Subject: Remote-controlled tracked mower with a sickle bar

Hello,

We supply machines to water boards and nature reserves. They need to mow wet meadows, dykes and banks where nobody should walk behind a machine. The cut must be clean, and the crop must lie whole in a swath for hay. Please design a radio-controlled tracked mower with a front sickle bar. We will build 60 a year.

The working width is 2.00 m. To fit our trailers and the farm gates, the machine may be at most 2.5 m wide over everything and 1.5 m over the tracks. It may weigh up to 1,400 kg. Average ground pressure must stay under 25 kPa.

It works on slopes up to 35 degrees, along and across. It should mow at 4 km/h, travel at 6 km/h on the level, and run three hours on one fill of energy. Stubble should be 50 to 80 mm. The cutter must follow ground that tilts 12 degrees sideways against the carrier. Carried level, it must clear the ground by 300 mm. Reckon with 1 kN of push from standing crop, and with stumps and molehills.

If the radio link fails or the machine rolls over, the knives must stop and the machine must hold itself on the slope. One person must be able to change blunt knives in the field with hand tools, without losing any setting. Expect mud, chaff, rain and pressure washing.

Our works and regular suppliers cover sheet and plate work, welding, machining, tube bending, castings, forgings, plastic and rubber moulding, heat treatment, plating and painting. Engines, hydraulics and electrics can be bought in.

Regards,
Product management, slope-care machines

# The design

**What the bank and the meadow ask**

At a planned 1,230 kg the machine weighs 12.1 kN. On 35° it needs 12.1 × sin 35° = 6.9 kN to climb, about 1 kN for rolling and 1 kN for the crop: 8.9 kN. The worst event for the front end is a cutter that catches on a stump.

**Standing on soft, steep ground**

1. *Tracks 270 mm wide, 1,180 mm on the ground.* The pressure is 12.1 kN / (2 × 0.27 × 1.18 m²) = 19 kPa. Tracks 200 mm wide would give 25.6 kPa and miss the limit. Over the tracks the carrier is 1,350 mm wide. Across a 35° slope it stands while its centre of mass is below 675 / tan 35° = 964 mm, so the pumps and the engine's crankshaft sit between the tracks, 500 mm up.

2. *Raised sprockets.* They sit 395 mm up, which keeps motors and their seals out of the mud. The price is about 63° of wrap, under three of the 15 teeth. The front idler must therefore not give way in reverse. The peak of 1,300 Nm at a 172 mm radius is 7.6 kN in the track, or 15.1 kN on the idler. The recoil spring (20 mm wire, 80 mm mean diameter, 10 coils, pressed from 361 to 310 mm) holds about 15.6 kN. A stop ends the recoil after 25 mm.

3. *Hydraulic travel motors with planetary gears.* Rated at 900 Nm each, they pull 2 × 900 / 0.172 = 10.5 kN against the 8.9 kN needed. At 650°/s the track runs 15 × 72 × 650 / 360 = 1,950 mm/s, or 7 km/h. Their 1,400 Nm brakes hold 16 kN together.

**Energy for three hours**

4. *A 29 kW diesel.* Mowing uphill at 4 km/h takes 8.9 kN × 1.11 m/s = 9.9 kW at the tracks, about 15 kW at the engine. The knife circuit adds about 8 kW. Batteries for an average of 15 kW over three hours hold 45 kWh and weigh about 300 kg, against 155 kg for the engine and 15 kg for its fuel.

**Letting long crop fall**

5. *The cutter bar is held by its ends only.* A bar held in the middle puts its holder in the swath and doubles the bending moment from a stump at the worst place. Here two arms reach forward from a beam behind and above the knives, and the crop falls over the bar and under the beam. A free-running disc at each end parts the crop.

6. *Bar: 80 × 15 mm in heat-treated 42CrMo4.* With the mower's full 230 kg on the middle skid, the moment is 2.26 kN × 1.86 m / 4 = 1.05 kNm. Across the skid's two screw holes that gives 480 MPa, too much for S355; 42CrMo4 yields at about 750 MPa. The 1 kN crop push adds only about 37 MPa.

7. *Beam: 100 × 100 × 4 mm tube in S355.* If one end catches at the rated pull in reverse, the beam's middle sees 10.5 kN × 1.0 m, about 230 MPa in bending and 270 MPa with torsion. The 15.1 kN peak would make that 390 MPa, over the yield of 355, so the wall must grow to 5 mm (320 MPa). An 80 mm tube with a 4 mm wall would reach about 370 MPa in bending alone, even at the rated pull.

**Cutting without shaking**

8. *Two opposed knives instead of one knife and fixed fingers.* A knife weighs about 5 kg. With ±20 mm of stroke at 900 rpm it needs 5 × 0.0198 × 94² = 0.9 kN to turn round. Two opposed knives nearly cancel this, and there are no fingers to clog. At 4 km/h the mower moves 37 mm per stroke, and the upper knife's edges are 60 mm deep.

9. *Crank, rods and swinging arms.* Two eccentrics with 9 mm throw work 75 mm levers, and 165 mm arms move the knives. Turning the knives round takes less than 2 × 900 N × 165/75 × 9 mm = 36 Nm. A 32 cm³ orbital motor gives 50 Nm and takes 29 l/min; the torque for cutting has yet to be measured. Hoses follow roll and lift more easily than a drive shaft.

10. *Swinging guides.* Four spring-leaf arms press the upper knife down; four hardened arms carry the lower knife. For a knife change each leaf is levered off its stud and rests on a wire prop. The upper knife's pin is drawn from above, and the lower knife's stud lifts out of its ball. No guide screw is touched.

**Following the ground**

11. *A pendulum on a lift with a float position.* The mower rolls 15° each way on a spherical bearing and lands on rubber buffers. Plastic strips on the tower take yaw and nose-down pitch, and a tie in an arc slot takes nose-up pitch. A spring offsets most of the knife drive's weight on the right. What it leaves makes that end hang lower when the mower is carried, and against its stop the low end would clear only about 125 mm. So a lock screw behind the tower holds the mower level: its 20 mm tip enters the tie plate 128 mm below the bearing. Across a 35° slope, with the mower's mass taken at the knives, it holds 2.26 kN × sin 35° × 0.69 m / 0.128 m = 7 kN, about 190 MPa in bending. Set down on one end sole with the lock in, the mower loads it with 18 kN and 500 MPa, which heat-treated 42CrMo4 bears. The screw is set with the mower on flat ground, and for mowing it is parked in a second thread above.

12. *One 50 mm cylinder.* At 160 bar it gives 31 kN. Its shortest lever, at the top, is 215 mm: 6.8 kNm. The mower's 2.26 kN, taken at the knives 1.26 m from the lift's pivot, needs 2.9 kNm at most; the rest is for the lift frame and wet crop.

13. *Skids.* Their soles lie flat with the lift 6.7° down. Ramps at 33° let a bump raise the cutter.

**Stopping when the link is lost**

14. Key switch, stop button and two relays in the receiver lie in series. Through a stop relay they feed the fuel solenoid and all valve coils. Loss of signal or a roll-over opens the relays: the engine stops, the pumps centre and the brakes close. One welded stop relay would defeat this, so a second, monitored one must be added in series. The tilt switch isn't in the model yet. The mower carries no wiring.

**Hoses and cables**

- Two hoses lie in slack loops behind the beam, which take the whole roll, and end at the flow valve. Two more run from there through a wire ring on the right arm to the knife motor.
- All return oil is led to the cooler, with the knives on or off; only cold oil bypasses it.
- The controller's four sockets are keyed differently.

**Making 60 a year**

- Hull, frames, tower, arms, hoods and tanks: laser-cut and folded plate, welded and powder coated. This volume doesn't pay for casting or press tools, so shapes are flat or have straight bends.
- Beam, legs and cross tubes: sawn hollow section.
- Wheels and skids: wear plate. The wheels are bored to bear on their hubs, so the screws only clamp.
- Pins, hubs, spacers and shafts: turned. Lift lugs are reamed in line after welding.
- Knife sections: laser cut, hardened and ground.
- Rods and crank housing: aluminium, with bearing seats finished in one set-up.
- Bought: engine, pumps, motors, valves, cylinder, tracks, rollers, bearings, hinges, receiver.

**Assembly and service**

1. Weld and coat the frames. Build each track unit and bolt it to the hull.
2. Fit valves, cooler, power pack and battery, then the deck with its electrics, then the tanks and the hoods.
3. Pin on the lift and cylinder, and bolt on the tower.
4. Build the cutter: holders and lower arms, then the knives from above, then upper arms and crank unit. Bolt it under the portal's legs.
5. Hang the mower on its bearing; fit tie, spring and hoses.
6. In service, the nose hood opens to 135°, four covers reach the engine's service points, and the battery comes out through a rear hatch.

**Check against the brief**

- Working width 2.00 m: met; the discs' leading edges stand 2.14 m apart and lead the crop inwards, and both knives cover the 1,970 mm between the soles throughout the stroke.
- Overall width: met, 2,265 of 2,500 mm. Over the tracks: met, 1,350 of 1,500 mm.
- Mass: 1,230 kg, with the carrier's 1,000 kg an estimate; to be tested by weighing.
- Ground pressure: met, 19 kPa at that mass and 22 kPa even at 1,400 kg, under 25 kPa.
- 35° slopes: pull and brakes suffice. Grip, engine oil supply, and stability across the slope and downhill with the mower raised are to be tested. Mowing uphill needs a grip of 7.9 / (12.1 × cos 35°) = 0.8; if wet grass gives less, the tracks need steel studs.
- Travel speed: met, 7 km/h for 6. Cut and swath at 4 km/h: to be tested.
- Three hours: about 15.5 usable litres at 4.5 l/h, for an average of 15 kW, give 3.4 h; to be tested. Mowing uphill all the time, at 23 kW, they would last only about 2.3 h; three hours of that need 21 litres. Nose up at 35°, the outlet runs dry 3.7 litres early, after 2.6 h at 15 kW, so it must move to the tank's middle.
- Stubble: met, 61 to 68 mm along the edges, within 50 to 80. Another height needs other skids.
- Sideways tilt: met, 15° for 12°.
- Clearance carried level: met, about 370 mm for 300 with the lock screw in. Its 0.25 mm of play lets an end drop by 2 mm. Lifted between swaths, with the screw parked, the low end has only 125 mm: this stays open until the lock can be worked by radio.
- Crop push: met, with 37 of 750 MPa in the bar. Stumps and molehills: open until the beam's wall is 5 mm; then to be tested.
- Mud, chaff, rain and pressure washing: the rolling bearings are sealed and the controller's plugs are IP67; to be tested.
- Radio loss and roll-over: open until the second relay and the tilt switch are in; then to be tested.
- Knife change: provided for; to be tested in the field.
- 60 a year: no dedicated press or casting tools are needed; the hours per machine are still to be worked out.

Weak spots that stay open:

- The recoil preload is only 3% above the peak idler load. Spring tolerance can eat that, so the spring must be longer: 371 mm free holds 18.7 kN.
- A cutter caught at the knives in reverse loads the tie with 10.5 × 692/180 = 40 kN. An M12 bolt of class 8.8 yields at about 54 kN, and peak pull would pass that if the tracks gripped: 15.1 × 692/180 = 58 kN. The bolt is therefore of class 10.9, which yields at about 76 kN. The slot's lips are to be tested at 58 kN, and the pendulum bearing at the 43 kN that it then takes.
- The idlers run over the track's tooth pockets and bear on the 28 mm lands between them, which will wear first. If an endurance run wears them too soon, the idlers need rims outside the horns.

design.py (build123d, millimetres) builds the pieces and their assembly, and ends with product, the parts list, where each made piece names the folder of its shop programs. Part 1 of 6:

FILE: design.py
"""Remote-controlled tracked carrier with a 2.00 m portal double-knife mower on its front lift.

Carrier frame: y = 0 at the front idlers, nose toward -y. Mower frame: origin at the pendulum bearing.
Cutter frame: the mower frame, lowered to the plane in which the two knives shear.
"""
from functools import cache
from itertools import pairwise
from math import acos, asin, atan2, cos, degrees, hypot, pi, radians, sin, tan

from build123d import *


SIDES = (-1, 1)
X, Y, Z = Vector(1, 0, 0), Vector(0, 1, 0), Vector(0, 0, 1)
PLATE = 12
PRESS, RING_PRESS, BUSH_PRESS, CLINCH_HOLE, LEAD_IN = 0.03, 0.05, 0.06, 8.7, 0.6
PITCH = {3: 0.5, 4: 0.7, 5: 0.8, 6: 1, 8: 1.25, 10: 1.5, 12: 1.75, 16: 2, 20: 2.5, 22: 1.5}
CLEAR = {3: 3.4, 4: 4.5, 5: 5.5, 6: 6.6, 8: 9, 10: 11, 12: 13.5, 16: 17.5}

# Running gear; wheels are (y, z, radius)
TRACK_X, TRACK_W, TRACK_PITCH = 540, 270, 72
CARCASS, LUG_H, HORN_H, CORD = 26, 24, 24, 12
BELT = CARCASS + LUG_H
FRONT_IDLER, SPROCKET = (0, 200, 150), (900, 395, 160)
REAR_IDLER = (1180, 150, 100)  # the track has 47 links
SPROCKET_TEETH, TOOTH_H, WHEEL_T, PILOT_PLAY = 15, 18, 20, 0.05  # each wheel is bored, and bears on its hub's pilot
ROLLER_R, ROLLER_YS, ROLLER_SINK = 55, (290, 510, 730, 950), 0.5  # the rubber gives under the rollers
GEAR_W, SHIM_T = 120, 1  # rollers, yoke and rear idler enter the welded frame with a shim's room on each side
FRAME_GAP, FRAME_TOP, FRAME_BOTTOM, FRAME_FRONT, FRAME_TAIL = GEAR_W + 2 * SHIM_T, 255, 82, -70, REAR_IDLER[0] + 50
FRAME_OUT = FRAME_GAP / 2 + PLATE
YOKE_W, YOKE_H, YOKE_T, YOKE_R, YOKE_Y, YOKE_NOSE, RECOIL, TAKE_UP, SLOT_W = GEAR_W, 60, 10, 12, 180, 32, 25, 35, 38
YOKE_GAP = YOKE_W - 2 * YOKE_T
RECOIL_WIRE, RECOIL_D, RECOIL_COILS, RECOIL_FREE, RECOIL_FITTED = 20, 100, 10, 361, 310  # 16 kN of preload, over twice the peak pull of the track
COLLAR_T, RECOIL_SEAT, TENSIONER_D, TENSIONER_L, BULKHEAD_H = 10, 45, 40, 425, 105
BARREL_D, BARREL_END = 50, RECOIL_SEAT + RECOIL_FITTED - RECOIL  # the tensioner's barrel ends the recoil on the bulkhead, however far the track is taken up
BULKHEAD_YS = (YOKE_Y + RECOIL_SEAT + RECOIL_FITTED, 1050)
MOTOR_PCD, MOTOR_SPIGOT, SPROCKET_PCD, SPROCKET_PILOT = 165, 140, 100, 70
AXLE_D, CUP_OD, CUP_W, CONE_W, TAPER_W = 30, 62, 14, 16, 17.25  # 30206 taper roller bearing
AXLE_L, AXLE_HOLE, SLIDE_BUSH_L, AXLE_WASHER_T = 145, AXLE_D + 0.25, PLATE + 2 * SHIM_T, 10  # an idler's axle bears in the yoke or the frame
LIP_SEAL_D, LIP_SEAL_W, LIP_SEAL_Z, LABYRINTH_GAP = 40, 7, 47, 0.5  # DIN 3760 shaft seal
IDLER_HUB_D, IDLER_HUB_HALF, IDLER_PCD, IDLER_FLANGE_T, CUP_SEAT, HUB_NIPPLE_Z = 80, 49, 104, 14, 22, -18.5
END_FLOAT, CONE_SPACER_L = 0.05, 46  # DIN 988 shims, 0.5 to 1.3 as the bearings measure, set the float
CONE_OUT = CUP_SEAT + TAPER_W + END_FLOAT / 2
CONE_SHIM_T = 2 * (CONE_OUT - CONE_W) - CONE_SPACER_L

# Hull
HULL_HALF, HULL_T, FLOOR_Z, RIM_Z = 335, 6, 210, 640
HULL_FRONT, HULL_REAR, END_T = 236, 1554, 8
NOSE_Y = HULL_FRONT - END_T
CROSS_YS, CROSS_Z, CROSS_W, CROSS_WALL, CROSS_BOLT = (325, 1060), 290, 80, 5, 54
CROSS_END = TRACK_X - FRAME_OUT - PLATE
DECK_T, DECK_GAP, HOOD_GAP, HOOD_SCREW_YS, RIM_SCREW_Z = 4, 1.5, 1, (770, 1030, 1280, 1500), 615  # deck and hood go over the tub with a gap on each side
DECK_SCREW_X, DECK_SCREW_YS = 312, (290, 640)
DECK_Z = RIM_Z + DECK_T
NOSE_RIB_Z, BEARER_YS = 596, (375, 570)
REAR_HATCH_Z, REAR_HATCH_T, REAR_HATCH_SCREWS = 332, 3, [(x, z) for x in (-190, 190) for z in (-85, 85)]
HOSE_PORT, HOSE_PORT_D, NOSE_PORTS, NOSE_PORT_D = (750, 470), 80, [(-286, 505), (286, 505), (0, 400)], 60

# Hoods; sections are (y, half width of the top, top z, half width)
HOOD_T, HOOD_SLOPE = 2, 90 / 85
NOSE_FRONT, NOSE_REAR = (280, 160, 1000, 250), (700, 252, 1045, HULL_HALF + HOOD_GAP + HOOD_T)
SEAM_Y, HOOD_TOP = NOSE_REAR[0], NOSE_REAR[2]
HOOD_FRONT, HOOD_REAR, HOOD_SKIRT = SEAM_Y + 3, HULL_REAR + END_T, 595
NOSE_RAKE = degrees(atan2(HOOD_TOP - NOSE_FRONT[2], SEAM_Y - NOSE_FRONT[0]))
NOSE_TAPER = degrees(atan2(NOSE_REAR[3] - NOSE_FRONT[3], SEAM_Y - NOSE_FRONT[0]))
PANEL_Y = 305
HATCH_W, HATCH_L, HATCH_Y = 250, 200, -260
HATCH_RIVETS = [(x, HATCH_Y + y) for x in (-110, 0, 110) for y in (-85, 0, 85) if x or y]
FLANK_Y, FLANK_DROP, FLANK_RIVETS = 415, 22, [(x, 0) for x in (-80, 0, 80)]
GRILLE_Z, GRILLE_RIVET_XS = 984, (-135, -45, 45, 135)
HINGE_XS, HINGE_RISE, HINGE_RIVETS, HOOD_OPEN = (-170, 170), 8, [(-20, 28), (20, 28)], 135  # open, the hood leans past centre on its stop
SIDE_COVERS, COVER_Z, ROOF_COVER_Y = [(-1, 930), (1, 930), (1, 1370)], 795, 1375
COVER_SIZE, COVER_LAP, COVER_SCREWS = (370, 305), 25, [(u * 172, v * 140) for u in SIDES for v in SIDES]
HANDLE_Z, HANDLE_HALF = 700, 50
LATCH_Y, LATCH_X, LATCH_RISE, LATCH_SCREW, KEEPER_Z = 440, 308, 18, 36, 850
TOP_BAR_Y, TOP_BAR_HALF, TOP_BAR_H, TOP_BAR_XS = 960, 185, 40, (-170, -135, -70, 70, 135, 170)
INTAKE, ANTENNA = (15, 860), (150, 800)
INTAKE_HOLE, INTAKE_NECK, AIR_FILTER_Z = 100, 45, 845  # the neck rocks with the engine
STOP_BUTTON, KEY_SWITCH = (230, 960), (160, 960)
HOOP_Y, HOOP_D, HOOP_WALL, HOOP_R, HOOP_FOOT_Z, HOOP_FOOT_T, HOOP_PAD_T = 1150, 35, 3, 80, 520, 6, 10
HOOP_X = HULL_HALF + HOOP_PAD_T + HOOP_FOOT_T + HOOP_D / 2
HOOP_CORNERS = [(HOOP_X, HOOP_FOOT_Z - 50), (HOOP_X, 970), (HOOP_X - 100, 1070)]
HOOP_BOLTS = [(y, z) for y in (-40, 40) for z in (-35, 35)]
STACK_D, STACK_WALL, STACK_R, STACK_X, STACK_Y, STACK_Z, STACK_RISE, STACK_TAIL = 40, 2, 60, -385, 1280, 760, 260, 80
OUTLET_X, OUTLET_BOLT = -262, 38
SHIELD_T, SHIELD_GAP, SHIELD_TAB_W, SHIELD_TAB_ZS = 1.5, 12, 10, (92, 197)  # air rises between stack and shield

# Under the hoods
CRANK_Y, CRANK_Z, MOUNT_X, MOUNT_YS, MOUNT_Z, MOUNT_H = 860, 500, 265, (960, 1350), 400, 40
PUMP_L, PUMP_BOLT, GEAR_PUMP_BOLT = 260, 73, 53.2  # SAE B and SAE A two-bolt flanges
FAN_Y, FAN_Z, FAN_R, FAN_GAP = 1415, 720, 185, 12
COOLER_BOLTS = [(x, z) for x in (-250, 250) for z in (480, 600)]
VALVE_BOLTS = [(x, z) for x in (-200, -70) for z in (420, 500)]
TANK_W, TANK_L, TANK_H, TANK_T, TANK_XS, TANK_Y, TANK_FOOT_T = 220, 310, 280, 3, (-120, 120), 505, 6
TANK_BOLTS = [(x, y) for x in (-60, 60) for y in (-175, 175)]
FILLER, FILTER, OUTLET, DRAIN, G1_D, G1_PITCH = (0, -70), (0, 95), (0, -80), (0, 110), 33.2, 2.309  # ISO 228 G1 necks
NECK_H, TAIL_L, SUCTION_BORE, FUEL_BORE, DRAIN_BORE, DRAIN_THREAD = 18, 40, 22, 6, 10, 20
STANDPIPE = 25  # water and dirt settle below the outlets, and leave by the drains, which are flush with the floor
FUEL_FILTER, FUEL_FILTER_EARS, FUEL_PORT_R, FUEL_PORT_Z = (130, 745), [(-17, -62), (17, -62)], 48, 20
SIGHT_Z, BAFFLE_Y, BAFFLE_H, BAFFLE_GAP = 215, 10, 240, 60
BATTERY_Y, BATTERY_SIZE, POSTS, STRAP_BOLT, CRADLE_T = 1453, (175, 242, 190), [(-60, -90), (-60, 90)], 150, 6
TRAY, TRAY_W, TRAY_H, TRAY_FLANGE, TRAY_T = (-250, 593), 190, 255, 18, 3
BOX_Z, RECEIVER_Z, FUSE_BOX, UNIT_BOLT = 97, 222, (266, 605), 70
BOX_W, BOX_L, BOX_H, BOX_WALL, BOX_FLOOR, BOX_LEDGE, BOX_R, LID_T = 176, 136, 36, 13, 4, 10, 7, 4
SEAL_CORD, SEAL_OFFSET, SEAL_GROOVE, SEAL_DEPTH = 2, 3, 2.7, 1.5  # the O-ring is squeezed 25%
BOARD_W, BOARD_L, BOARD_T, LEDGE_X, LEDGE_Y = 140, 100, 1.6, 61, 46
BOARD_HOLES = [(x, y) for x in (-65, 65) for y in (-45, 45)]
LID_SCREWS = [(u * x, v * y) for x, y in ((83.5, 40), (34, 63.5)) for u in SIDES for v in SIDES]
BOX_FEET, PLUG_XS, PLUG_Z, PLUG_THREAD, PLUG_L, HEADER_Y = [(-81, -61), (81, 61)], (-51, -17, 17, 51), 22, 20, 52, -26
HEADER_PEGS = [(x + u, HEADER_Y + 4.6) for x, pegs in zip(PLUG_XS, ((-3.85, 3.85), (-5.35, 5.35), (-2.35, 2.35), (0,))) for u in pegs]  # Micro-Fit 3.0 headers

# Lift; points are (y, z)
LIFT_PIVOT, RAM_FOOT, RAM_EYE, LIFT_RANGE = (165, 590), (175, 265), (-50, 470), (-11, 15)
LIFT_IN, LIFT_OUT, WRAP_T, WRAP_R = 115, 215, 5, 10
LIFT_BACK = [(100, 630), (-120, 630), (-245, 500), (-276, 385)]
LIFT_TUBE, PIN_D, PIN_PLAY, BUSH_D, BUSH_LIP, EYE_W = (-135, 505), 25, 0.15, 32, 3, 40
PIN_HEAD_D, PIN_HEAD_T, PIN_SCREW, LIFT_ARM_R = 58, 6, 22, 40  # a screw keeps each pin from turning in its lugs
LIFT_LUG_XS = [LIFT_IN - BUSH_LIP - 0.5 - PLATE, LIFT_OUT + BUSH_LIP + 0.5]
LIFT_GRIP, RAM_GRIP = LIFT_LUG_XS[1] + PLATE - LIFT_LUG_XS[0], EYE_W + 1 + 2 * PLATE
HITCH_Y, HITCH_HALF, HITCH_BOTTOM, HITCH_TOP = -288, 320, 215, 380
HITCH_BOLTS = [(s * 168, z) for s in SIDES for z in (345, 240)] + [(s * 72, 466) for s in SIDES]
BLOCK_X, BLOCK_Z, BLOCK_W, BLOCK_T, BLOCK_BOLT, BLOCK_PORT = 303, 480, 110, 40, 30, 29
STUD_Z, STUD_L = 366, 28
CLIP_WIRE, CLIP_L, CLIP_W, PULL_RING_D, PULL_RING_WIRE = 4, 36, 12, 30, 1.6

# Tower and pendulum
PIVOT, ROLL, ROLL_MAX = (0, -500, 900), 8.5, 15
TOWER_T, TOWER_Y, TOWER_TOP, SHELF_Z, SHELF_T, SHELF_HALF = 8, -385, 949, 603, 10, 295
TOWER_HALF_TOP, TOWER_HALF_FOOT, TOWER_WEB, TOWER_FLANGE = 118, 205, 28, 62
TOWER_LEAN = degrees(atan2(TOWER_HALF_FOOT - TOWER_HALF_TOP, TOWER_TOP - SHELF_Z))
STRIP_W, STRIP_L, STRIP_T, STRIP_X, STRIP_Z, STRIP_SCREWS, STRIP_RECESS = 52, 335, 15, 221, 782, (-128, 0, 128), (20, 7)
STRIP_HOLE = 11  # leaves the plastic room to grow
CHEEK_X, RIB_X, CHEEK_T, ADAPTER_Y = 110, 90, 10, HITCH_Y - PLATE
CHEEK_EYE, CHEEK_STUD = (-360, 438), (-365, 238)
BUFFER_X, BUFFER_D, BUFFER_H, BUFFER_STUD, SHELF_NOSE = 210, 70, 30, 16, 200  # the beam lands flat on a buffer, 7 degrees before it would meet the shelf
TIE_R, TIE_D, TIE_SLOT, TIE_SWEEP, TIE_PAD_D, TIE_PAD_T, TIE_PLAY, TIE_FLANGE = 180, 24, 28, ROLL_MAX + 4, 64, 8, 0.5, 10  # the tie holds the beam to the slide strips
TIE_RIB_X, TIE_RIB_T, TIE_RIB_L, STIFFENER_Z, STIFFENER_W = 15, 10, 25, 674, 45  # they carry the tracks' whole pull in reverse
PIVOT_BOLTS = [(x, z) for x in (-62, 62) for z in (-12, -125)]
LOCK_ZS, LOCK_TIP, LOCK_THREAD, LOCK_HOLE, LOCK_L = (-128, -70), 20, 22, 24, 47  # the lock screw holds the mower level from the lower place, and is parked in the upper one
SOCKET_D, SOCKET_H, SOCKET_FLAT, SOCKET_SCREW, SOCKET_RELIEF, SOCKET_DEPTH = 74, 80, 27, 30, 36, 46
JOINT_OD, JOINT_W, JOINT_RACE = 42, 20, 16  # GE 25 bearing
RETAINER_T, PIN_TAIL_D, PIN_TAIL_L, PIN_FLATS = 10, 16, 12, 13
SADDLE_L, SADDLE_W, SADDLE_T, U_BOLT_XS, U_BOLT_R, U_BOLT_L, U_BOLT_THREAD = 250, 150, 15, (-105, 0, 105), 16, 145, 40
POST_X, POST_W, POST_T, POST_ENDS, POST_HOLE_ZS = -398, 60, 10, (-265, 170), (144, 108, 72, 36)
SPRING_Y, LINK_T, LINK_L, LINK_LEAN, SPRING_ANCHOR = 157, 5, 90, 27, (-160, 626)  # the anchor stands behind the tower
SPRING_WIRE, SPRING_D, SPRING_COILS, SPRING_FREE = 6.5, 54, 26, 242  # it takes most of the knife drive's weight off the right sole

# Portal
BEAM_W, BEAM_WALL, BEAM_R, BEAM_L, BEAM_Z = 100, 4, 10, 1920, -150
BEAM_TOP, BEAM_FACE, U_BOLT_HALF = BEAM_Z + BEAM_W / 2, BEAM_W / 2, BEAM_W / 2 + 7
FLANGE_Y = PIVOT[1] + BEAM_FACE + 0.5 + STRIP_T
ARM_FLANGE_X, ARM_FLANGE_W, ARM_FLANGE_H = 770, 265, 185
ARM_BOLTS = [(x, z) for x in (-105, 105) for z in (-65, 65)]
ARM_T, ARM_R, ARM_CHAMFER = 4, 5, 1.2
ARM_ROOT = (-BEAM_FACE - PLATE, 712, 815, -236, -138, -72)  # y, inner x, outer x, bottom, shoulder, top
ARM_TIP = (-500, 970, 1050, -402, -328, -294)
ARM_EYE_ALONG = 0.09
LEG_X, LEG_W, LEG_D, LEG_TOP = 1010, 100, 50, -285
UPRIGHT_X, UPRIGHT_W, UPRIGHT_D, UPRIGHT_TOP = 450, 100, 80, 190
VALVE_X, VALVE_Y, VALVE_W, VALVE_ZS, VALVE_SCREW_ZS = UPRIGHT_X + UPRIGHT_W / 2 + 6, -80, 46, (-15, 90), (4, 48)
RING_D, RING_WIRE, RING_PITCH, RING_START, RING_SWEEP, RING_ALONG = 88, 8, 12, -20, 360, 0.34
STAND_X, STAND_Y, STAND_W, STAND_WALL, STAND_ENDS, STAND_STOP_Z = 668, 112, 40, 3, (-462, 275), 250
STAND_PARK_Z = 145  # the tommy screw enters this hole when the stand carries the mower
SLEEVE_W, SLEEVE_WALL, SLEEVE_ENDS, CLAMP_BOSS_L = 50, 4, (-45, 45), 16
DISC_D, DISC_T, DISC_AT, DISC_TOE, DISC_BEVEL, DISC_LAND = 450, 4, (988, -670, -443), 21, 30, 1
HANG_HOLE, HANG_HOLE_D = (0, -145), 6  # the disc hangs by it in the plating bath
DISC_HUB_Z, BRACKET_T = 14, 10
BEARING_D, BEARING_OD, BEARING_W, CLIP_GROOVE = 25, 52, 15, 2.15  # 6205 and its DIN 472 circlip
HUB_D, HUB_L, HUB_LIP, HUB_FACE, HUB_PCD = 72, 42, 4, 29, 94
HUB_MID = HUB_LIP + BEARING_W

# Cutter
KNIFE_Z, SECTION_T, BEVEL, RIVET_D, RIVET_SINK, RIVET_SPAN = -692, 3, 40, 5, 9, 42  # knife plane square to the pivots
KNIFE_GAP = 0.1  # at work the upper guide arms press the knives together
BACK_W, BACK_T, BACK_END = 20, 6, 33
HEAD_T, HEAD_STEP, HEAD_SHOULDER, UPPER_STRAPPED, LOWER_STRAPPED = 8, 4, -40, 4, 6  # each head's strap is riveted over so many sections, up to the first guide
UPPER_LINE, LOWER_LINE, UPPER_STUD, LOWER_STUD = -540, -533, 25, 29
UPPER_XS = [-1035 + 70 * k for k in range(30)]  # both knives run on behind the soles
LOWER_XS = [-1029 + 84 * k for k in range(25)]
UPPER_GUIDE_XS, LOWER_GUIDE_XS = UPPER_XS[4::7], [LOWER_XS[k] for k in (1, 6, 12, 18)]
GUIDE_L, GUIDE_BUSH_H, LEAF_T, LEAF_Z, LOWER_ARM_T, LOWER_ARM_W = 165, 13, 3, 25, 6, 52
UPPER_CORE, LOWER_CORE = (14, 24, 8), (17, 30, 10)  # shaft, head and thread of the guide arms' pivots
PROP_WIRE, PROP_R, PROP_L, PROP_X, PROP_Y, PROP_LUG, PROP_PLATE_T, PROP_PLAY = 5, 7.5, 26, 16, -94, 18, 8, 0.5
PROP_RAKE = 8  # the bail's top rises to the front, so that the lifted leaf bears on it far from its pivot
GUIDE_Z = KNIFE_GAP + SECTION_T + GUIDE_BUSH_H
UPPER_PIVOT_Y, LOWER_PIVOT_Y = UPPER_LINE - UPPER_STUD + GUIDE_L, LOWER_LINE - LOWER_STUD + GUIDE_L
BAR_Y, BAR_W, BAR_T, BAR_TOP, BAR_ENDS = -463, 80, 15, 3.5, (-1110, 960)
BAR_BOTTOM = BAR_TOP - BAR_T
BAR_PLATE_X, BAR_PLATE_T = 620, 8
HOLDER_T, HOLDER_W, HOLDER_SLIT, HOLDER_SCREW_YS, CLAMP_Y, CARTRIDGE_D = 25, 40, 2, (-45, -80), 24, 25
SKID_XS, SKID_W, SKID_T, SKID_SCREW, CUT_HEIGHT = (-822, 98, 822), 100, 5, 20, 70
SKID_KNEE, SKID_HEEL, SKID_RAMP, SKID_NOSE = -570, -415, 33, 95  # the ramp is flat enough for a bump to lift the mower
KNIFE_REACH, KNIFE_DROP = LIFT_PIVOT[0] - PIVOT[1] - UPPER_LINE, LIFT_PIVOT[1] - PIVOT[2] - KNIFE_Z
MOW_LIFT = round(degrees(asin((LIFT_PIVOT[1] - CUT_HEIGHT) / hypot(KNIFE_REACH, KNIFE_DROP)) - atan2(KNIFE_DROP, KNIFE_REACH)), 1)  # the lift stands so far down in work
SOLE_X, SOLE_W, SOLE_T, SOLE_SCREW_YS = 1035, 100, 8, (-520, -340)
SOLE_KNEE, SOLE_HEEL, SOLE_RISE, SOLE_TIP_W, WING_W, WING_H = -595, -130, 205, 22, 90, 28
DRIVE_X, DRIVE_LEVER, THROW, ROD_SPAN, ROD_T = 1000, 75, 9, 150, 16
DRIVE_GAP, CHEEK_PLATE, DRIVE_ARM_Z, FOOT_T = 31.5, 15, 18.5, 10
CRANK_AT, ROD_L = (DRIVE_X + DRIVE_LEVER, UPPER_PIVOT_Y + ROD_SPAN), hypot(ROD_SPAN, THROW)
CHEEK_TOP = DRIVE_GAP + CHEEK_PLATE
SOLE_Z = -CHEEK_TOP - SOLE_T
BAR_BOLTS = [(902, BAR_Y - 20), (902, BAR_Y + 20), (940, BAR_Y)]
FOOT_BOLTS = [(x, BAR_Y + y) for x in (996, 1092) for y in (-19, 19)]
PILLARS = [(1005, -300), (1030, -165)]
HOUSING_PCD, HOUSING_SPIGOT, HOUSING_Z, HOUSING_TOP, CRANK_BEARING_ZS, CRANK_TOP = 82, 65, 33, 163, (40, 75), 118
HOUSING_R, GREASE_Z, DRIVE_HUB_R, MOTOR_L, MOTOR_PORT = 50, 110, 23, 125, 20
SAE_A_SPIGOT, SAE_A_BOLT, KEY_W, KEY_H, KEY_SEAT = 82.55, 53.2, 8, 7, 4  # SAE A motor flange and DIN 6885 keys
BALL_D, BALL_OD, BALL_W, BALL_RACE, BIG_END_D, BIG_END_OD = 15, 26, 12, 9, 50, 80  # GE 15 and 6010 bearings
BALL_PIN_D, BALL_SEAT, BALL_LIP_D, BALL_FLANGE_D, EYE_R = BALL_D + 0.02, BALL_OD - PRESS, 23, 19, 21
KNIFE_STUD_D, STUD_KEY, STUD_RELIEF = BALL_D - 0.03, 8, 2.65
NEEDLE_D, NEEDLE_OD, NEEDLE_W, NEEDLE_PLAY, NEEDLE_LIP, NEEDLE_LIP_D = 20, 28, 13, 0.04, 1, 25  # RNA 4902 needle bearing
NEEDLE_SEAT = NEEDLE_OD - 0.04
BIG_END_SEAT = BIG_END_OD - RING_PRESS  # the light alloy still grips at 70 C
BIG_GROOVE, ECCENTRIC_GROOVE, CRANK_WASHER_T = (83.5, 2.65), 47, 8  # for DIN 472 and DIN 471 circlips
ROD_LIP, ROD_LIP_D, ROD_BOSS_R, ROD_BOSS_T = 2, 75, 50, 23
ROD_PIN_D, ROD_PIN_SEAT, ROD_PIN_COLLAR, ROD_PIN_SINK, ROD_PIN_BORE = 18, 5, 27, 23, 12
GUARD_T, GUARD_HALF, GUARD_PLATE_L = 2, CHEEK_TOP - 0.5, 245


# ---------------------------------------------------------------- Drawing aids


def side(x):
    """Sketch plane (y, z) at x; it extrudes toward +x."""
    return Plane((x, 0, 0), x_dir=Y, z_dir=X)


def front(y):
    """Sketch plane (x, z) at y; it extrudes toward -y."""
    return Plane((0, y, 0), x_dir=X, z_dir=-Y)


def level(z):
    return Plane.XY.offset(z)


def aim(point, way):
    """The place at a point whose z axis runs along a way."""
    way = Vector(way).normalized()
    return Plane(point, x_dir=Y if abs(way.X) > 0.999 else (X - way * way.X), z_dir=way).location


def polar(d, count, start=0):
    return [(d / 2 * cos(a), d / 2 * sin(a)) for a in (radians(start + 360 * k / count) for k in range(count))]


def moved(points, dx, dy):
    return [(p[0] + dx, p[1] + dy, *p[2:]) for p in points]


def both_halves(points):
    """An outline from its right half."""
    return [*points, *((-p[0], *p[1:]) for p in reversed(points) if p[0])]


def rounded_path(points, radii, closed=True):
    """Lines through points, with a radius at each corner."""
    corners = []
    for k, (p, r) in enumerate(zip(points, radii)):
        if not r:
            corners.append([p])
            continue
        u, v = (points[k - 1] - p).normalized(), (points[(k + 1) % len(points)] - p).normalized()
        half = acos(u.dot(v)) / 2
        corners.append([p + u * (r / tan(half)), p + (u + v).normalized() * (r / sin(half) - r), p + v * (r / tan(half))])
    edges = []
    for k, corner in enumerate(corners):
        if len(corner) == 3:
            edges.append(Edge.make_three_point_arc(*corner))
        onward = corners[(k + 1) % len(corners)][0]
        if (closed or k < len(corners) - 1) and (onward - corner[-1]).length > 1e-6:
            edges.append(Edge.make_line(corner[-1], onward))
    return Wire(edges)


def outline(points, mode=Mode.ADD):
    """Sketches a closed outline; a point (u, v, r) is a corner of radius r."""
    add(Face(rounded_path([Vector(p[:2]) for p in points], [p[2] if len(p) > 2 else 0 for p in points])), mode=mode)


def rectangle(u0, u1, v0, v1, r=0, mode=Mode.ADD):
    outline([(u0, v0, r), (u1, v0, r), (u1, v1, r), (u0, v1, r)], mode)


def tangents(circles):
    """The straights of a band laid clockwise round circles (u, v, r): start, end and outward angle of each."""
    runs = []
    for (u0, v0, r0), (u1, v1, r1) in pairwise([*circles, circles[0]]):
        a = atan2(v1 - v0, u1 - u0) + acos((r0 - r1) / hypot(u1 - u0, v1 - v0))
        runs.append((Vector(u0 + r0 * cos(a), v0 + r0 * sin(a)), Vector(u1 + r1 * cos(a), v1 + r1 * sin(a)), a))
    return runs


def band(circles):
    """The path of that band."""
    runs, edges = tangents(circles), []
    for (u, v, r), before, after in zip([*circles[1:], circles[0]], runs, [*runs[1:], runs[0]]):
        middle = before[2] - (before[2] - after[2]) % (2 * pi) / 2
        edges += [Edge.make_line(*before[:2]), Edge.make_three_point_arc(before[1], (u + r * cos(middle), v + r * sin(middle)), after[0])]
    return Wire(edges)


def lobes(circles, mode=Mode.ADD):
    """Sketches the hull of circles given clockwise."""
    add(Face(band(circles)), mode=mode)


def holes(points, d):
    """Round holes in a sketch."""
    with Locations(*[tuple(p) for p in points]):
        Circle(d / 2, mode=Mode.SUBTRACT)


def block(x0, x1, y0, y1, z0, z1, r=0, mode=Mode.ADD):
    """A box between six faces, its upright edges rounded."""
    corners = [Vector(x, y, z0) for x, y in ((x0, y0), (x1, y0), (x1, y1), (x0, y1))]
    add(Solid.extrude(Face(rounded_path(corners, [r] * 4)), Z * (z1 - z0)), mode=mode)


def boss(points, way, d, length, mode=Mode.ADD):
    """Cylinders from points along a way."""
    add([Solid.make_cylinder(d / 2, length, Plane(tuple(p), z_dir=way)) for p in points], mode=mode)


def drill(points, way, d, depth):
    boss(points, way, d, depth, Mode.SUBTRACT)


def spun(profile):
    """A solid of revolution about z; a point (r, z, c) is a corner chamfered by c."""
    points = []
    for k, (r, z, *c) in enumerate(profile):
        here = Vector(r, 0, z)
        ends = [Vector(q[0], 0, q[1]) for q in (profile[k - 1], profile[(k + 1) % len(profile)])]
        points += [here + (end - here).normalized() * c[0] for end in ends] if c else [here]
    return Solid.revolve(Face(Wire.make_polygon(points)), 360, Axis.Z)


def core_depth(d, depth):
    """How deep the core drill of a blind thread runs at full diameter."""
    return depth + 3 * PITCH[d]


def tap_blind(points, way, d, depth):
    """Blind threads, with the core hole and the drill's point below them."""
    core, floor = (d - PITCH[d]) / 2, core_depth(d, depth)
    hole = spun([(0, 0), (d / 2, 0), (d / 2, depth), (core, depth), (core, floor), (0, floor + 0.6 * core)])
    add([aim(p, way) * hole for p in points], mode=Mode.SUBTRACT)


def countersink(points, way, d, head, depth):
    hole = spun([(0, 0), (head / 2, 0), (d / 2, (head - d) / 2), (d / 2, depth), (0, depth)])
    add([aim(p, way) * hole for p in points], mode=Mode.SUBTRACT)


def pipe(points, r, d, mode=Mode.ADD):
    """Round stock along straights with bends of radius r."""
    points = [Vector(p) for p in points]
    path = rounded_path(points, [0, *[r] * (len(points) - 2), 0], closed=False)
    add(Solid.sweep(Face(Wire.make_circle(d / 2, Plane(points[0], z_dir=points[1] - points[0]))), path), mode=mode)


def clipped(corners, point, normal):
    """What is left of a flat polygon of (point, radius) corners on the normal's side of a plane."""
    kept = []
    for (a, r), (b, _) in pairwise([*corners, corners[0]]):
        here, there = (a - point).dot(normal), (b - point).dot(normal)
        if here > -1e-6:
            kept.append((a, r))
        if min(here, there) < -1e-6 and max(here, there) > 1e-6:
            kept.append((a + (b - a) * (here / (here - there)), 0))
    return kept


def fold(facets, t, r, inward, limits=()):
    """Sheet metal from a chain of flat facets of one skin, each sharing an edge with the next.

    inward is the side of the first facet that the metal lies on, r the inside bend radius.
    The square-cut edges stay on the normal's side of each (point, normal) in limits.
    """
    flats = [[(Vector(p[:3]), p[3] if len(p) > 3 else 0) for p in facet] for facet in facets]
    a, b, c = (p for p, _ in flats[0][:3])
    normal = (b - a).cross(c - b).normalized()
    normals, bends, trims = [normal if normal.dot(inward) > 0 else -normal], [], [[] for _ in flats]
    for k, pair in enumerate(pairwise(flats)):
        start, end = [p for p, _ in pair[0] if any((p - q).length < 1e-6 for q, _ in pair[1])]
        along = (end - start).normalized()
        middles = [sum((p for p, _ in flat), Vector()) / len(flat) - start for flat in pair]
        back, onward = [(m - along * m.dot(along)).normalized() for m in middles]
        angle, axis = pi - acos(back.dot(onward)), onward.cross(back).normalized()
        outside = onward.dot(normals[k]) > 0
        setback = (r + t * outside) * tan(angle / 2)
        normals.append(normals[k].rotate(Axis((0, 0, 0), axis), degrees(angle)))
        trims[k].append((start + back * setback, back))
        trims[k + 1].append((start + onward * setback, onward))
        bends.append((trims[k][-1], trims[k + 1][-1], Axis(start + back * setback + normals[k] * (r + t if outside else -r), axis), angle))
    for k, n in enumerate(normals):
        for point, way in trims[k] + [(Vector(p) + m * (t * max(0, -n.dot(m))), m) for p, m in limits]:
            flats[k] = clipped(flats[k], point, way)
    solids = [Solid.extrude(Face(rounded_path(*zip(*flat))), n * t) for flat, n in zip(flats, normals)]
    for k, (near, far, axis, angle) in enumerate(bends):
        spans = [[(p - axis.position).dot(axis.direction) for p, _ in flat if abs((p - point).dot(way)) < 1e-5] for flat, (point, way) in zip(flats[k:], (near, far))]
        low, high = max(map(min, spans)), min(map(max, spans))
        swept = [(near[0] + normals[k] * s - axis.position).rotate(Axis((0, 0, 0), axis.direction), degrees(angle) * i / 8) + axis.position for s in (0, t) for i in range(9)]
        for point, way in limits:
            lean = axis.direction.dot(way)
            if abs(lean) > 0.1:
                reach = [(Vector(point) - p).dot(way) / lean for p in swept]
                low, high = (max(low, *reach), high) if lean > 0 else (low, min(high, *reach))
        strip = [near[0] + axis.direction * s + normals[k] * h for s, h in ((low, 0), (high, 0), (high, t), (low, t))]
        solids.append(Solid.revolve(Face(Wire.make_polygon(strip)), degrees(angle), axis))
    add(solids[0].fuse(*solids[1:]).clean())


def folded(plane, section, width, t, r, inward, corner=0, limits=()):
    """Sheet metal of one section, drawn on a plane; corner rounds its four free corners."""
    ends = (0, len(section) - 1)
    rails = [[(*plane.from_local_coords((*p, w)), corner * (k in ends)) for w in (0, width)] for k, p in enumerate(section)]
    fold([[*a, *reversed(b)] for a, b in pairwise(rails)], t, r, inward, limits)


def box_tube(w, h, wall, length, r=None):
    """A hollow section along z, from z = 0."""
    with BuildPart() as p:
        with BuildSketch():
            RectangleRounded(w, h, r or 2 * wall)
            RectangleRounded(w - 2 * wall, h - 2 * wall, (r or 2 * wall) - wall, mode=Mode.SUBTRACT)
        extrude(amount=length)
    return p.part


def sleeve(bore, outer, length, edge=0.5):
    """A turned ring along z, from z = 0."""
    with BuildPart() as p:
        add(spun([(r, z, edge) if edge else (r, z) for r, z in ((bore / 2, 0), (outer / 2, 0), (outer / 2, length), (bore / 2, length))]))
    return p.part


# ---------------------------------------------------------------- Standard parts

HEXAGON = {6: (10, 4, 5.2, 7), 8: (13, 5.3, 6.8, 9.2), 10: (16, 6.4, 8.4, 11.4), 12: (18, 7.5, 10.8, 14.4), 16: (24, 10, 14.8, 19.6), 20: (30, 12.5, 18, 24)}
SOCKET_HEAD = {3: (5.5, 2.5), 4: (7, 3), 5: (8.5, 4), 6: (10, 5), 8: (13, 6), 10: (16, 8), 12: (18, 10)}
SUNK_HEAD = 2.24


def hexagon(across, z0, z1, mode=Mode.ADD):
    corners = [(*p, z0) for p in polar(across / cos(pi / 6), 6)]
    add(Solid.extrude(Face(Wire.make_polygon(corners)), Z * (z1 - z0)), mode=mode)


def shank(d, length):
    return [(0, -length), (d / 2, -length, min(0.12 * d, 0.6))]


@cache
def make_bolt(d, length):
    with BuildPart() as p:
        hexagon(HEXAGON[d][0], 0, HEXAGON[d][1])
        add(spun([*shank(d, length), (d / 2, 0), (0, 0)]))
    return p.part


@cache
def make_cap_screw(d, length):
    head, key = SOCKET_HEAD[d]
    with BuildPart() as p:
        add(spun([*shank(d, length), (d / 2, 0), (head / 2, 0), (head / 2, d, 0.1 * d), (0, d)]))
        hexagon(key, 0.45 * d, d, Mode.SUBTRACT)
    return p.part


@cache
def make_button_screw(d, length):
    with BuildPart() as p:
        add(spun([*shank(d, length), (d / 2, 0), (0.875 * d, 0), (0.875 * d, 0.08 * d), (0.79 * d, 0.22 * d), (0.6 * d, 0.42 * d), (0.36 * d, 0.55 * d), (0, 0.55 * d)]))
        hexagon(SOCKET_HEAD[d][1] - 1, 0.2 * d, d, Mode.SUBTRACT)
    return p.part


@cache
def make_sunk_screw(d, length):
    with BuildPart() as p:
        add(spun([*shank(d, length), (d / 2, -(SUNK_HEAD - 1) * d / 2), (SUNK_HEAD * d / 2, 0), (0, 0)]))
        hexagon(SOCKET_HEAD[d][1] - 1, -0.44 * d, 0, Mode.SUBTRACT)
    return p.part


@cache
def make_locknut(d):
    across, _, body, height = HEXAGON[d]
    with BuildPart() as p:
        hexagon(across, 0, body)
        add(spun([(0, body), (0.47 * across, body), (0.4 * across, height), (0, height)]))
        drill([(0, 0, 0)], Z, d, height)
    return p.part


@cache
def make_clinch_nut():
    """M6; z = 0 is the sheet's back."""
    with BuildPart() as p:
        add(spun([(3, -0.9), (CLINCH_HOLE / 2, -0.9), (CLINCH_HOLE / 2, 0), (5.5, 0), (5.5, 4), (3, 4)]))
    return p.part


@cache
def make_rivet(d, grip, sunk=0):
    """A solid rivet as set, from z = 0 to -grip; sunk: how many of its heads are countersunk, the lower one first."""
    dome = [(d / 2, 0), (0.87 * d, 0), (0.75 * d, 0.3 * d), (0.42 * d, 0.53 * d), (0, 0.6 * d)]
    flush = [(d / 2, (d - RIVET_SINK) / 2), (RIVET_SINK / 2, 0), (0, 0)]
    with BuildPart() as p:
        add(spun([*((r, -grip - z) for r, z in reversed(flush if sunk else dome)), *(flush if sunk == 2 else dome)]))
    return p.part


def make_ring(bore, outer, width):
    """A bearing ring, a washer or the room that a coil spring takes."""
    return sleeve(bore, outer, width, edge=0)


def make_circlip(inner, outer, t, gap):
    with BuildPart() as p:
        add(make_ring(inner, outer, t))
        block(-gap / 2, gap / 2, 0, outer, 0, t, mode=Mode.SUBTRACT)
    return p.part


def make_grease_nipple():
    with BuildPart() as p:
        hexagon(7, 0, 3)
        add(spun([(0, -5.5), (3, -5.5, 0.5), (3, 0), (2.2, 3), (2.2, 6), (3.25, 7.5), (3.25, 8.5), (1.8, 10.5), (0, 10.5)]))
    return p.part


def make_ball_joint(bore, outer, width, race, part):
    """The "inner" or "outer" ring of a spherical plain bearing, centred on the origin."""
    ball = (bore + outer) / 4 + 0.1 * width
    with BuildPart() as p:
        if part == "inner":
            Sphere(ball)
            Cylinder(outer, width, mode=Mode.INTERSECT)
            Cylinder(bore / 2, width, mode=Mode.SUBTRACT)
        else:
            Cylinder(outer / 2, race)
            Sphere(ball + 0.03, mode=Mode.SUBTRACT)
    return p.part


# ---------------------------------------------------------------- Running gear

WHEELS = [FRONT_IDLER, SPROCKET, REAR_IDLER]
ROLLER_Z = BELT + ROLLER_R - ROLLER_SINK
CROSS_BOLTS = [(u * CROSS_BOLT, v * CROSS_BOLT) for u in SIDES for v in SIDES]
FRAME_NOSE = [(FRAME_TAIL, 105, 20), (FRAME_TAIL - 27, FRAME_BOTTOM, 20), (130, FRAME_BOTTOM, 30), (FRAME_FRONT, 160, 25), (FRAME_FRONT, FRAME_TOP, 30)]


def make_track():
    """Rubber track with staggered chevron lugs, two rows of guide horns and a pocket for each sprocket tooth."""
    cord = band([(y, z, r + CORD) for y, z, r in WHEELS])
    links = round(cord.length / TRACK_PITCH)
    first_tooth = cord.param_at_point((SPROCKET[0], SPROCKET[1] + SPROCKET[2] + CORD))

    def link(k):
        """x across the track, y along it, z out from the cord."""
        where = (first_tooth + k / links) % 1
        point, along = cord.position_at(where), cord.tangent_at(where)
        return Plane((0, point.X, point.Y), x_dir=X, z_dir=(0, -along.Y, along.X)).location

    def lug(s):
        sections = [(9, -12, BELT - CORD), (TRACK_W / 2 - 1, 14, BELT - CORD - 5)]
        return Solid.make_loft([Wire.make_polygon([(s * x, y - 22, top - 34), (s * x, y + 22, top - 34), (s * x, y + 6, top), (s * x, y - 6, top)]) for x, y, top in sections], ruled=True)

    def horn(s):
        return Solid.extrude(Face(Wire.make_polygon([(s * 14, y, z) for y, z in ((-16, 4 - CORD), (16, 4 - CORD), (7, -CORD - HORN_H), (-7, -CORD - HORN_H))])), X * (s * 18))

    pocket = Solid.make_box(26, 44, TOOTH_H + 8, Plane((-13, -22, -CORD - 6)))
    with BuildPart() as p:
        with BuildSketch(side(0)):
            lobes([(y, z, r + CARCASS) for y, z, r in WHEELS])
            lobes(WHEELS, Mode.SUBTRACT)
        extrude(amount=TRACK_W / 2, both=True)
        add([link(k + s / 4) * lug(s) for s in SIDES for k in range(links)] + [link(k + 0.5) * horn(s) for s in SIDES for k in range(links)])
        add([link(k) * pocket for k in range(links)] + [Solid.make_box(400, 2000, 10, Plane((-200, -400, -10)))], mode=Mode.SUBTRACT)
    return p.part


def frame_plate_holes(rear_seat):
    holes([(y, ROLLER_Z) for y in ROLLER_YS], CLEAR[12])
    holes([REAR_IDLER[:2]], rear_seat)
    with Locations((FRONT_IDLER[0] + (RECOIL - TAKE_UP) / 2, FRONT_IDLER[1])):
        SlotCenterToCenter(RECOIL + TAKE_UP, SLOT_W, mode=Mode.SUBTRACT)


def make_inner_frame_plate():
    with BuildPart() as p:
        with BuildSketch(side(0)):
            outline([*FRAME_NOSE, (150, FRAME_TOP, 40), (255, 370, 25), (700, 370, 60), (815, 505, 70), (985, 505, 70), (1138, 340, 30), (FRAME_TAIL, 200, 20)])
            frame_plate_holes(AXLE_HOLE)
            holes([SPROCKET[:2]], MOTOR_SPIGOT + 0.5)
            holes(moved(polar(MOTOR_PCD, 6), *SPROCKET[:2]), 12)
            holes([q for y in CROSS_YS for q in moved(CROSS_BOLTS, y, CROSS_Z)], 12)
            rectangle(470, 680, 275, 335, 25, Mode.SUBTRACT)
        extrude(amount=PLATE)
    return p.part


def make_outer_frame_plate():
    with BuildPart() as p:
        with BuildSketch(side(0)):
            outline([*FRAME_NOSE, (FRAME_TAIL - 92, FRAME_TOP, 40), (FRAME_TAIL, 180, 20)])
            frame_plate_holes(SLOT_W)
            for y in (640, 860):
                rectangle(y - 80, y + 80, 165, 215, 20, Mode.SUBTRACT)
        extrude(amount=PLATE)
    return p.part


def make_bulkhead():
    """Its tongue carries the spring between a roller's flanges."""
    low = FRAME_TOP - BULKHEAD_H
    with BuildPart() as p:
        with BuildSketch(front(PLATE)):
            outline(both_halves([(FRAME_GAP / 2, FRAME_TOP), (FRAME_GAP / 2, low + 15), (35, low + 15, 5), (26, low, 5)]))
            holes([(0, FRONT_IDLER[1])], TENSIONER_D + 1)
        extrude(amount=PLATE)
    return p.part


def make_frame_cover():
    with BuildPart() as p:
        with BuildSketch(level(FRAME_TOP)):
            rectangle(-FRAME_GAP / 2 - 3, FRAME_GAP / 2 + 3, 215, 700)
        extrude(amount=6)
    return p.part


def make_sprocket():
    root, step = SPROCKET[2], 360 / SPROCKET_TEETH
    with BuildPart() as p:
        with BuildSketch():
            Circle(root)
            with PolarLocations(0, SPROCKET_TEETH, start_angle=90):
                outline([(root - 5, -19), (root + TOOTH_H, -8, 5), (root + TOOTH_H, 8, 5), (root - 5, 19)])
            holes([(0, 0)], SPROCKET_PILOT)
            holes(polar(SPROCKET_PCD, 6), CLEAR[12])
            holes(polar(220, 5, 90 + step / 2), 56)
        extrude(amount=WHEEL_T)
    return p.part


def idler(radius, windows):
    with BuildPart() as p:
        with BuildSketch():
            Circle(radius)
            holes([(0, 0)], IDLER_HUB_D)
            holes(polar(IDLER_PCD, 4, 45), CLEAR[10])
            if windows:
                holes(polar(200, windows), 56)
        extrude(amount=WHEEL_T)
    return p.part


def make_front_idler():
    return idler(FRONT_IDLER[2], 6)


def make_rear_idler():
    return idler(REAR_IDLER[2], 0)


def make_idler_hub():
    """About the wheel's middle plane; two taper roller bearings stand back to back in it, packed with grease."""
    r, cup, half, face = (IDLER_HUB_D - PILOT_PLAY) / 2, (CUP_OD - RING_PRESS) / 2, IDLER_HUB_HALF, WHEEL_T / 2
    with BuildPart() as p:
        add(spun([(cup, -half, 1), (r, -half, 1), (r, face), (64, face, 1), (64, face + IDLER_FLANGE_T, 1), (r, face + IDLER_FLANGE_T), (r, half, 1), (cup, half, 1),
                  (cup, CUP_SEAT), (27, CUP_SEAT), (27, -CUP_SEAT), (cup, -CUP_SEAT)]))
        drill([(*q, face) for q in polar(IDLER_PCD, 4, 45)], Z, 10, IDLER_FLANGE_T)
        drill([(r, 0, HUB_NIPPLE_Z)], -X, 6, r)  # grease way
    return p.part


def make_cup():
    """z = 0 lies on the hub's shoulder."""
    with BuildPart() as p:
        add(spun([(25, 0), (CUP_OD / 2, 0), (CUP_OD / 2, CUP_W), (28.5, CUP_W)]))
    return p.part


def make_cone():
    """With its rollers."""
    low = TAPER_W - CONE_W
    with BuildPart() as p:
        add(spun([(AXLE_D / 2, low), (25, low), (28.2, CUP_W), (22, CUP_W), (22, TAPER_W), (AXLE_D / 2, TAPER_W)]))
    return p.part


def make_cone_spacer():
    return sleeve(AXLE_HOLE, 38, CONE_SPACER_L)


def make_lip_seal():
    """Its lip faces the dirt, so that fresh grease flushes the hub and the labyrinth."""
    r = LIP_SEAL_D / 2
    with BuildPart() as p:
        add(spun([(r, 1), (r + 2, 0), (r + 3, 5), (CUP_OD / 2 - 2, 5), (CUP_OD / 2 - 2, 0), (CUP_OD / 2, 0), (CUP_OD / 2, LIP_SEAL_W), (r + 1, LIP_SEAL_W), (r + 1, 3), (r, 2)]))
    return p.part


def make_idler_axle():
    """It ends short of its washers, so that its bolts clamp bushes, sleeves, cones and spacer, and carry no shear."""
    r, half = AXLE_D / 2 - 0.01, AXLE_L / 2
    with BuildPart() as p:
        add(spun([(0, -half), (r, -half, 1), (r, half, 1), (0, half)]))
        for s in SIDES:
            tap_blind([(0, 0, s * half)], Z * -s, 12, 24)
    return p.part


SEAL_TRACK_L = LIP_SEAL_Z + LABYRINTH_GAP - CONE_OUT


def axle_sleeve(span):
    """z = 0 lies on the cone. The seal runs on its hard, ground neck; its collar runs in the hub's mouth, as a labyrinth."""
    bore, neck, collar, length = AXLE_D / 2 + 0.05, LIP_SEAL_D / 2, CUP_OD / 2 - LABYRINTH_GAP, span / 2 - CONE_OUT
    with BuildPart() as p:
        add(spun([(bore, 0, 0.5), (neck, 0, 1), (neck, SEAL_TRACK_L), (collar, SEAL_TRACK_L), (collar, length, 0.5), (bore, length, 0.5)]))
    return p.part


def make_front_axle_sleeve():
    return axle_sleeve(YOKE_GAP)

def make_rear_axle_sleeve():
    return axle_sleeve(GEAR_W)


def make_axle_washer():
    return make_ring(13, 46, AXLE_WASHER_T)


def make_roller_shim():
    """It is picked to suit from 0.5, 1 and 1.5."""
    return make_ring(13, 44, SHIM_T)


def make_yoke():
    half = YOKE_W / 2
    with BuildPart() as p:
        folded(level(-YOKE_H / 2), [(-half, -YOKE_NOSE), (-half, YOKE_Y), (half, YOKE_Y), (half, -YOKE_NOSE)], YOKE_H, YOKE_T, YOKE_R, X)
        drill([(-half, 0, 0)], X, AXLE_HOLE, YOKE_W)
        drill([(0, YOKE_Y, 0)], -Y, CLEAR[12], YOKE_T)
    return p.part


def make_slide_bush():
    """On an axle's end: it runs in the frame's slot, or finds its own place in the rear seat of the outer plate."""
    return sleeve(AXLE_HOLE, SLOT_W - 0.3, SLIDE_BUSH_L)


def make_tensioner():
    """Grease pumped in at its tail pushes the foot away from the spring's collar; a nut on the tail holds the spring's preload."""
    r, collar = TENSIONER_D / 2, RECOIL_D / 2 - 1
    with BuildPart() as p:
        add(spun([(0, 0), (collar, 0), (collar, COLLAR_T), (15, COLLAR_T), (15, RECOIL_SEAT - COLLAR_T), (collar, RECOIL_SEAT - COLLAR_T), (collar, RECOIL_SEAT), (BARREL_D / 2, RECOIL_SEAT),
                  (BARREL_D / 2, BARREL_END, 0.5), (r, BARREL_END), (r, TENSIONER_L, 1), (4, TENSIONER_L), (4, TENSIONER_L + 12), (0, TENSIONER_L + 12)]))
        drill([(0, 0, 0)], Z, 12, 24)
    return p.part


def make_tensioner_nut():
    with BuildPart() as p:
        add(sleeve(TENSIONER_D, 58, 16, edge=0))
        add([Rot(0, 0, 90 * k) * Solid.make_box(3, 6, 16, Plane((26.5, -3, 0))) for k in range(4)], mode=Mode.SUBTRACT)
    return p.part


def make_recoil_spring():
    return make_ring(RECOIL_D - 2 * RECOIL_WIRE, RECOIL_D, RECOIL_FITTED)


def make_roller_axle():
    half = GEAR_W / 2
    with BuildPart() as p:
        add(spun([(0, -half), (22, -half), (22, 4 - half), (15, 4 - half), (15, half - 4), (22, half - 4), (22, half), (0, half)]))
        for s in SIDES:
            drill([(0, 0, s * half)], -s * Z, 12, 24)
    return p.part


def make_roller_shell():
    with BuildPart() as p:
        add(spun([(15.05, -55.9), (ROLLER_R, -55.9, 2), (ROLLER_R, -37, 2), (28, -35), (28, 35), (ROLLER_R, 37, 2), (ROLLER_R, 55.9, 2), (15.05, 55.9)]))
    return p.part


MOTOR_HUB_FACE = FRAME_OUT - WHEEL_T / 2


def make_travel_motor():
    """The case: z = 0 is its mounting face, z points to the sprocket."""
    with BuildPart() as p:
        add(spun([(0, -112), (52, -112, 4), (52, -80), (67, -80, 4), (67, -16), (95, -16, 2), (95, 0), (MOTOR_SPIGOT / 2, 0), (MOTOR_SPIGOT / 2, 20, 1),
                  (30.05, 20), (30.05, -30), (36, -30), (36, -40.2), (0, -40.2)]))
        drill([(x, y, 0) for x, y in polar(MOTOR_PCD, 6)], -Z, CLEAR[12], 16)
    return p.part


def make_travel_hub():
    pilot = (SPROCKET_PILOT - PILOT_PLAY) / 2
    with BuildPart() as p:
        add(spun([(0, -40.1), (35.9, -40.1), (35.9, -30.1), (30, -30.1), (30, 20.1), (66, 20.1), (66, MOTOR_HUB_FACE, 1), (pilot, MOTOR_HUB_FACE),
                  (pilot, MOTOR_HUB_FACE + 24, 2), (0, MOTOR_HUB_FACE + 24)]))
        drill([(x, y, MOTOR_HUB_FACE) for x, y in polar(SPROCKET_PCD, 6)], -Z, 12, 25)
    return p.part


# ---------------------------------------------------------------- Hull

INNER_FLOOR = FLOOR_Z + HULL_T
STRAP_BOLTS = [(s * STRAP_BOLT, BATTERY_Y) for s in SIDES]
LATCH_SCREWS = [(s * LATCH_X, LATCH_Y + y) for s in SIDES for y in (-LATCH_SCREW, LATCH_SCREW)]
FUEL_FILTER_BOLTS = moved(FUEL_FILTER_EARS, *FUEL_FILTER)
DECK_NUTS = [q for x in TANK_XS for q in moved(TANK_BOLTS, x, TANK_Y)] + LATCH_SCREWS + moved([(0, s * UNIT_BOLT) for s in SIDES], *FUSE_BOX) + FUEL_FILTER_BOLTS
DECK_SCREWS = [(s * DECK_SCREW_X, y) for s in SIDES for y in DECK_SCREW_YS]
TANK_DRAINS = [(x + DRAIN[0], TANK_Y + DRAIN[1]) for x in TANK_XS]


def make_tub():
    width = 2 * HULL_HALF
    with BuildPart() as p:
        folded(front(HULL_REAR), [(-HULL_HALF, RIM_Z), (-HULL_HALF, FLOOR_Z), (HULL_HALF, FLOOR_Z), (HULL_HALF, RIM_Z)], HULL_REAR - HULL_FRONT, HULL_T, 8, X)
        with BuildSketch(side(-HULL_HALF)):
            with Locations(*[(y, CROSS_Z + 0.5) for y in CROSS_YS]):  # the tubes lie on the windows' lower edges
                RectangleRounded(CROSS_W + 1, CROSS_W + 1, 2 * CROSS_WALL)
        extrude(amount=width, mode=Mode.SUBTRACT)
        drill([(-HULL_HALF, *HOSE_PORT)], X, HOSE_PORT_D, width)
        drill([(-HULL_HALF, y, RIM_SCREW_Z) for y in HOOD_SCREW_YS], X, 6, width)
        drill([(-HULL_HALF, *q) for q in moved(HOOP_BOLTS, HOOP_Y, HOOP_FOOT_Z)], X, CLEAR[10], width)
        drill([(*q, FLOOR_Z) for q in STRAP_BOLTS], Z, 6, HULL_T)
        drill([(0, y, FLOOR_Z) for y in (450, 1250)], Z, 40, HULL_T)  # drains
        drill([(*q, FLOOR_Z) for q in TANK_DRAINS], Z, DRAIN_THREAD, HULL_T)
    return p.part


def end_plate_outline():
    """It stands back from the tub's skin, to leave a corner for the weld."""
    outline(both_halves([(HULL_HALF - 2, RIM_Z), (HULL_HALF - 2, FLOOR_Z + 2, 12)]))


def make_front_plate():
    with BuildPart() as p:
        with BuildSketch(front(HULL_FRONT)):
            end_plate_outline()
            holes(NOSE_PORTS, NOSE_PORT_D)
            holes(VALVE_BOLTS, CLEAR[8])
        extrude(amount=END_T)
    return p.part


def make_nose_rib():
    """Carries the pull of the lift's lugs across to the tub's sides."""
    with BuildPart() as p:
        with BuildSketch(level(NOSE_RIB_Z)):
            outline(both_halves([(HULL_HALF - HULL_T, HULL_FRONT + 90), (HULL_HALF - HULL_T, HULL_FRONT + 10), (HULL_HALF - HULL_T - 10, HULL_FRONT)]))
        extrude(amount=10)
    return p.part


def make_rear_plate():
    with BuildPart() as p:
        with BuildSketch(front(HOOD_REAR)):
            end_plate_outline()
            holes(COOLER_BOLTS, CLEAR[8])
            holes(moved(REAR_HATCH_SCREWS, 0, REAR_HATCH_Z), 8)
            with Locations((0, REAR_HATCH_Z)):
                RectangleRounded(350, 208, 6, mode=Mode.SUBTRACT)
            with Locations((0, 542)), GridLocations(28, 1, 16, 1):
                SlotOverall(160, 20, rotation=90, mode=Mode.SUBTRACT)
        extrude(amount=END_T)
    return p.part


def make_rear_hatch():
    """The battery goes in and out behind it."""
    with BuildPart() as p:
        with BuildSketch():
            RectangleRounded(410, 232, 12)
            holes(REAR_HATCH_SCREWS, CLEAR[8])
        extrude(amount=REAR_HATCH_T)
    return p.part
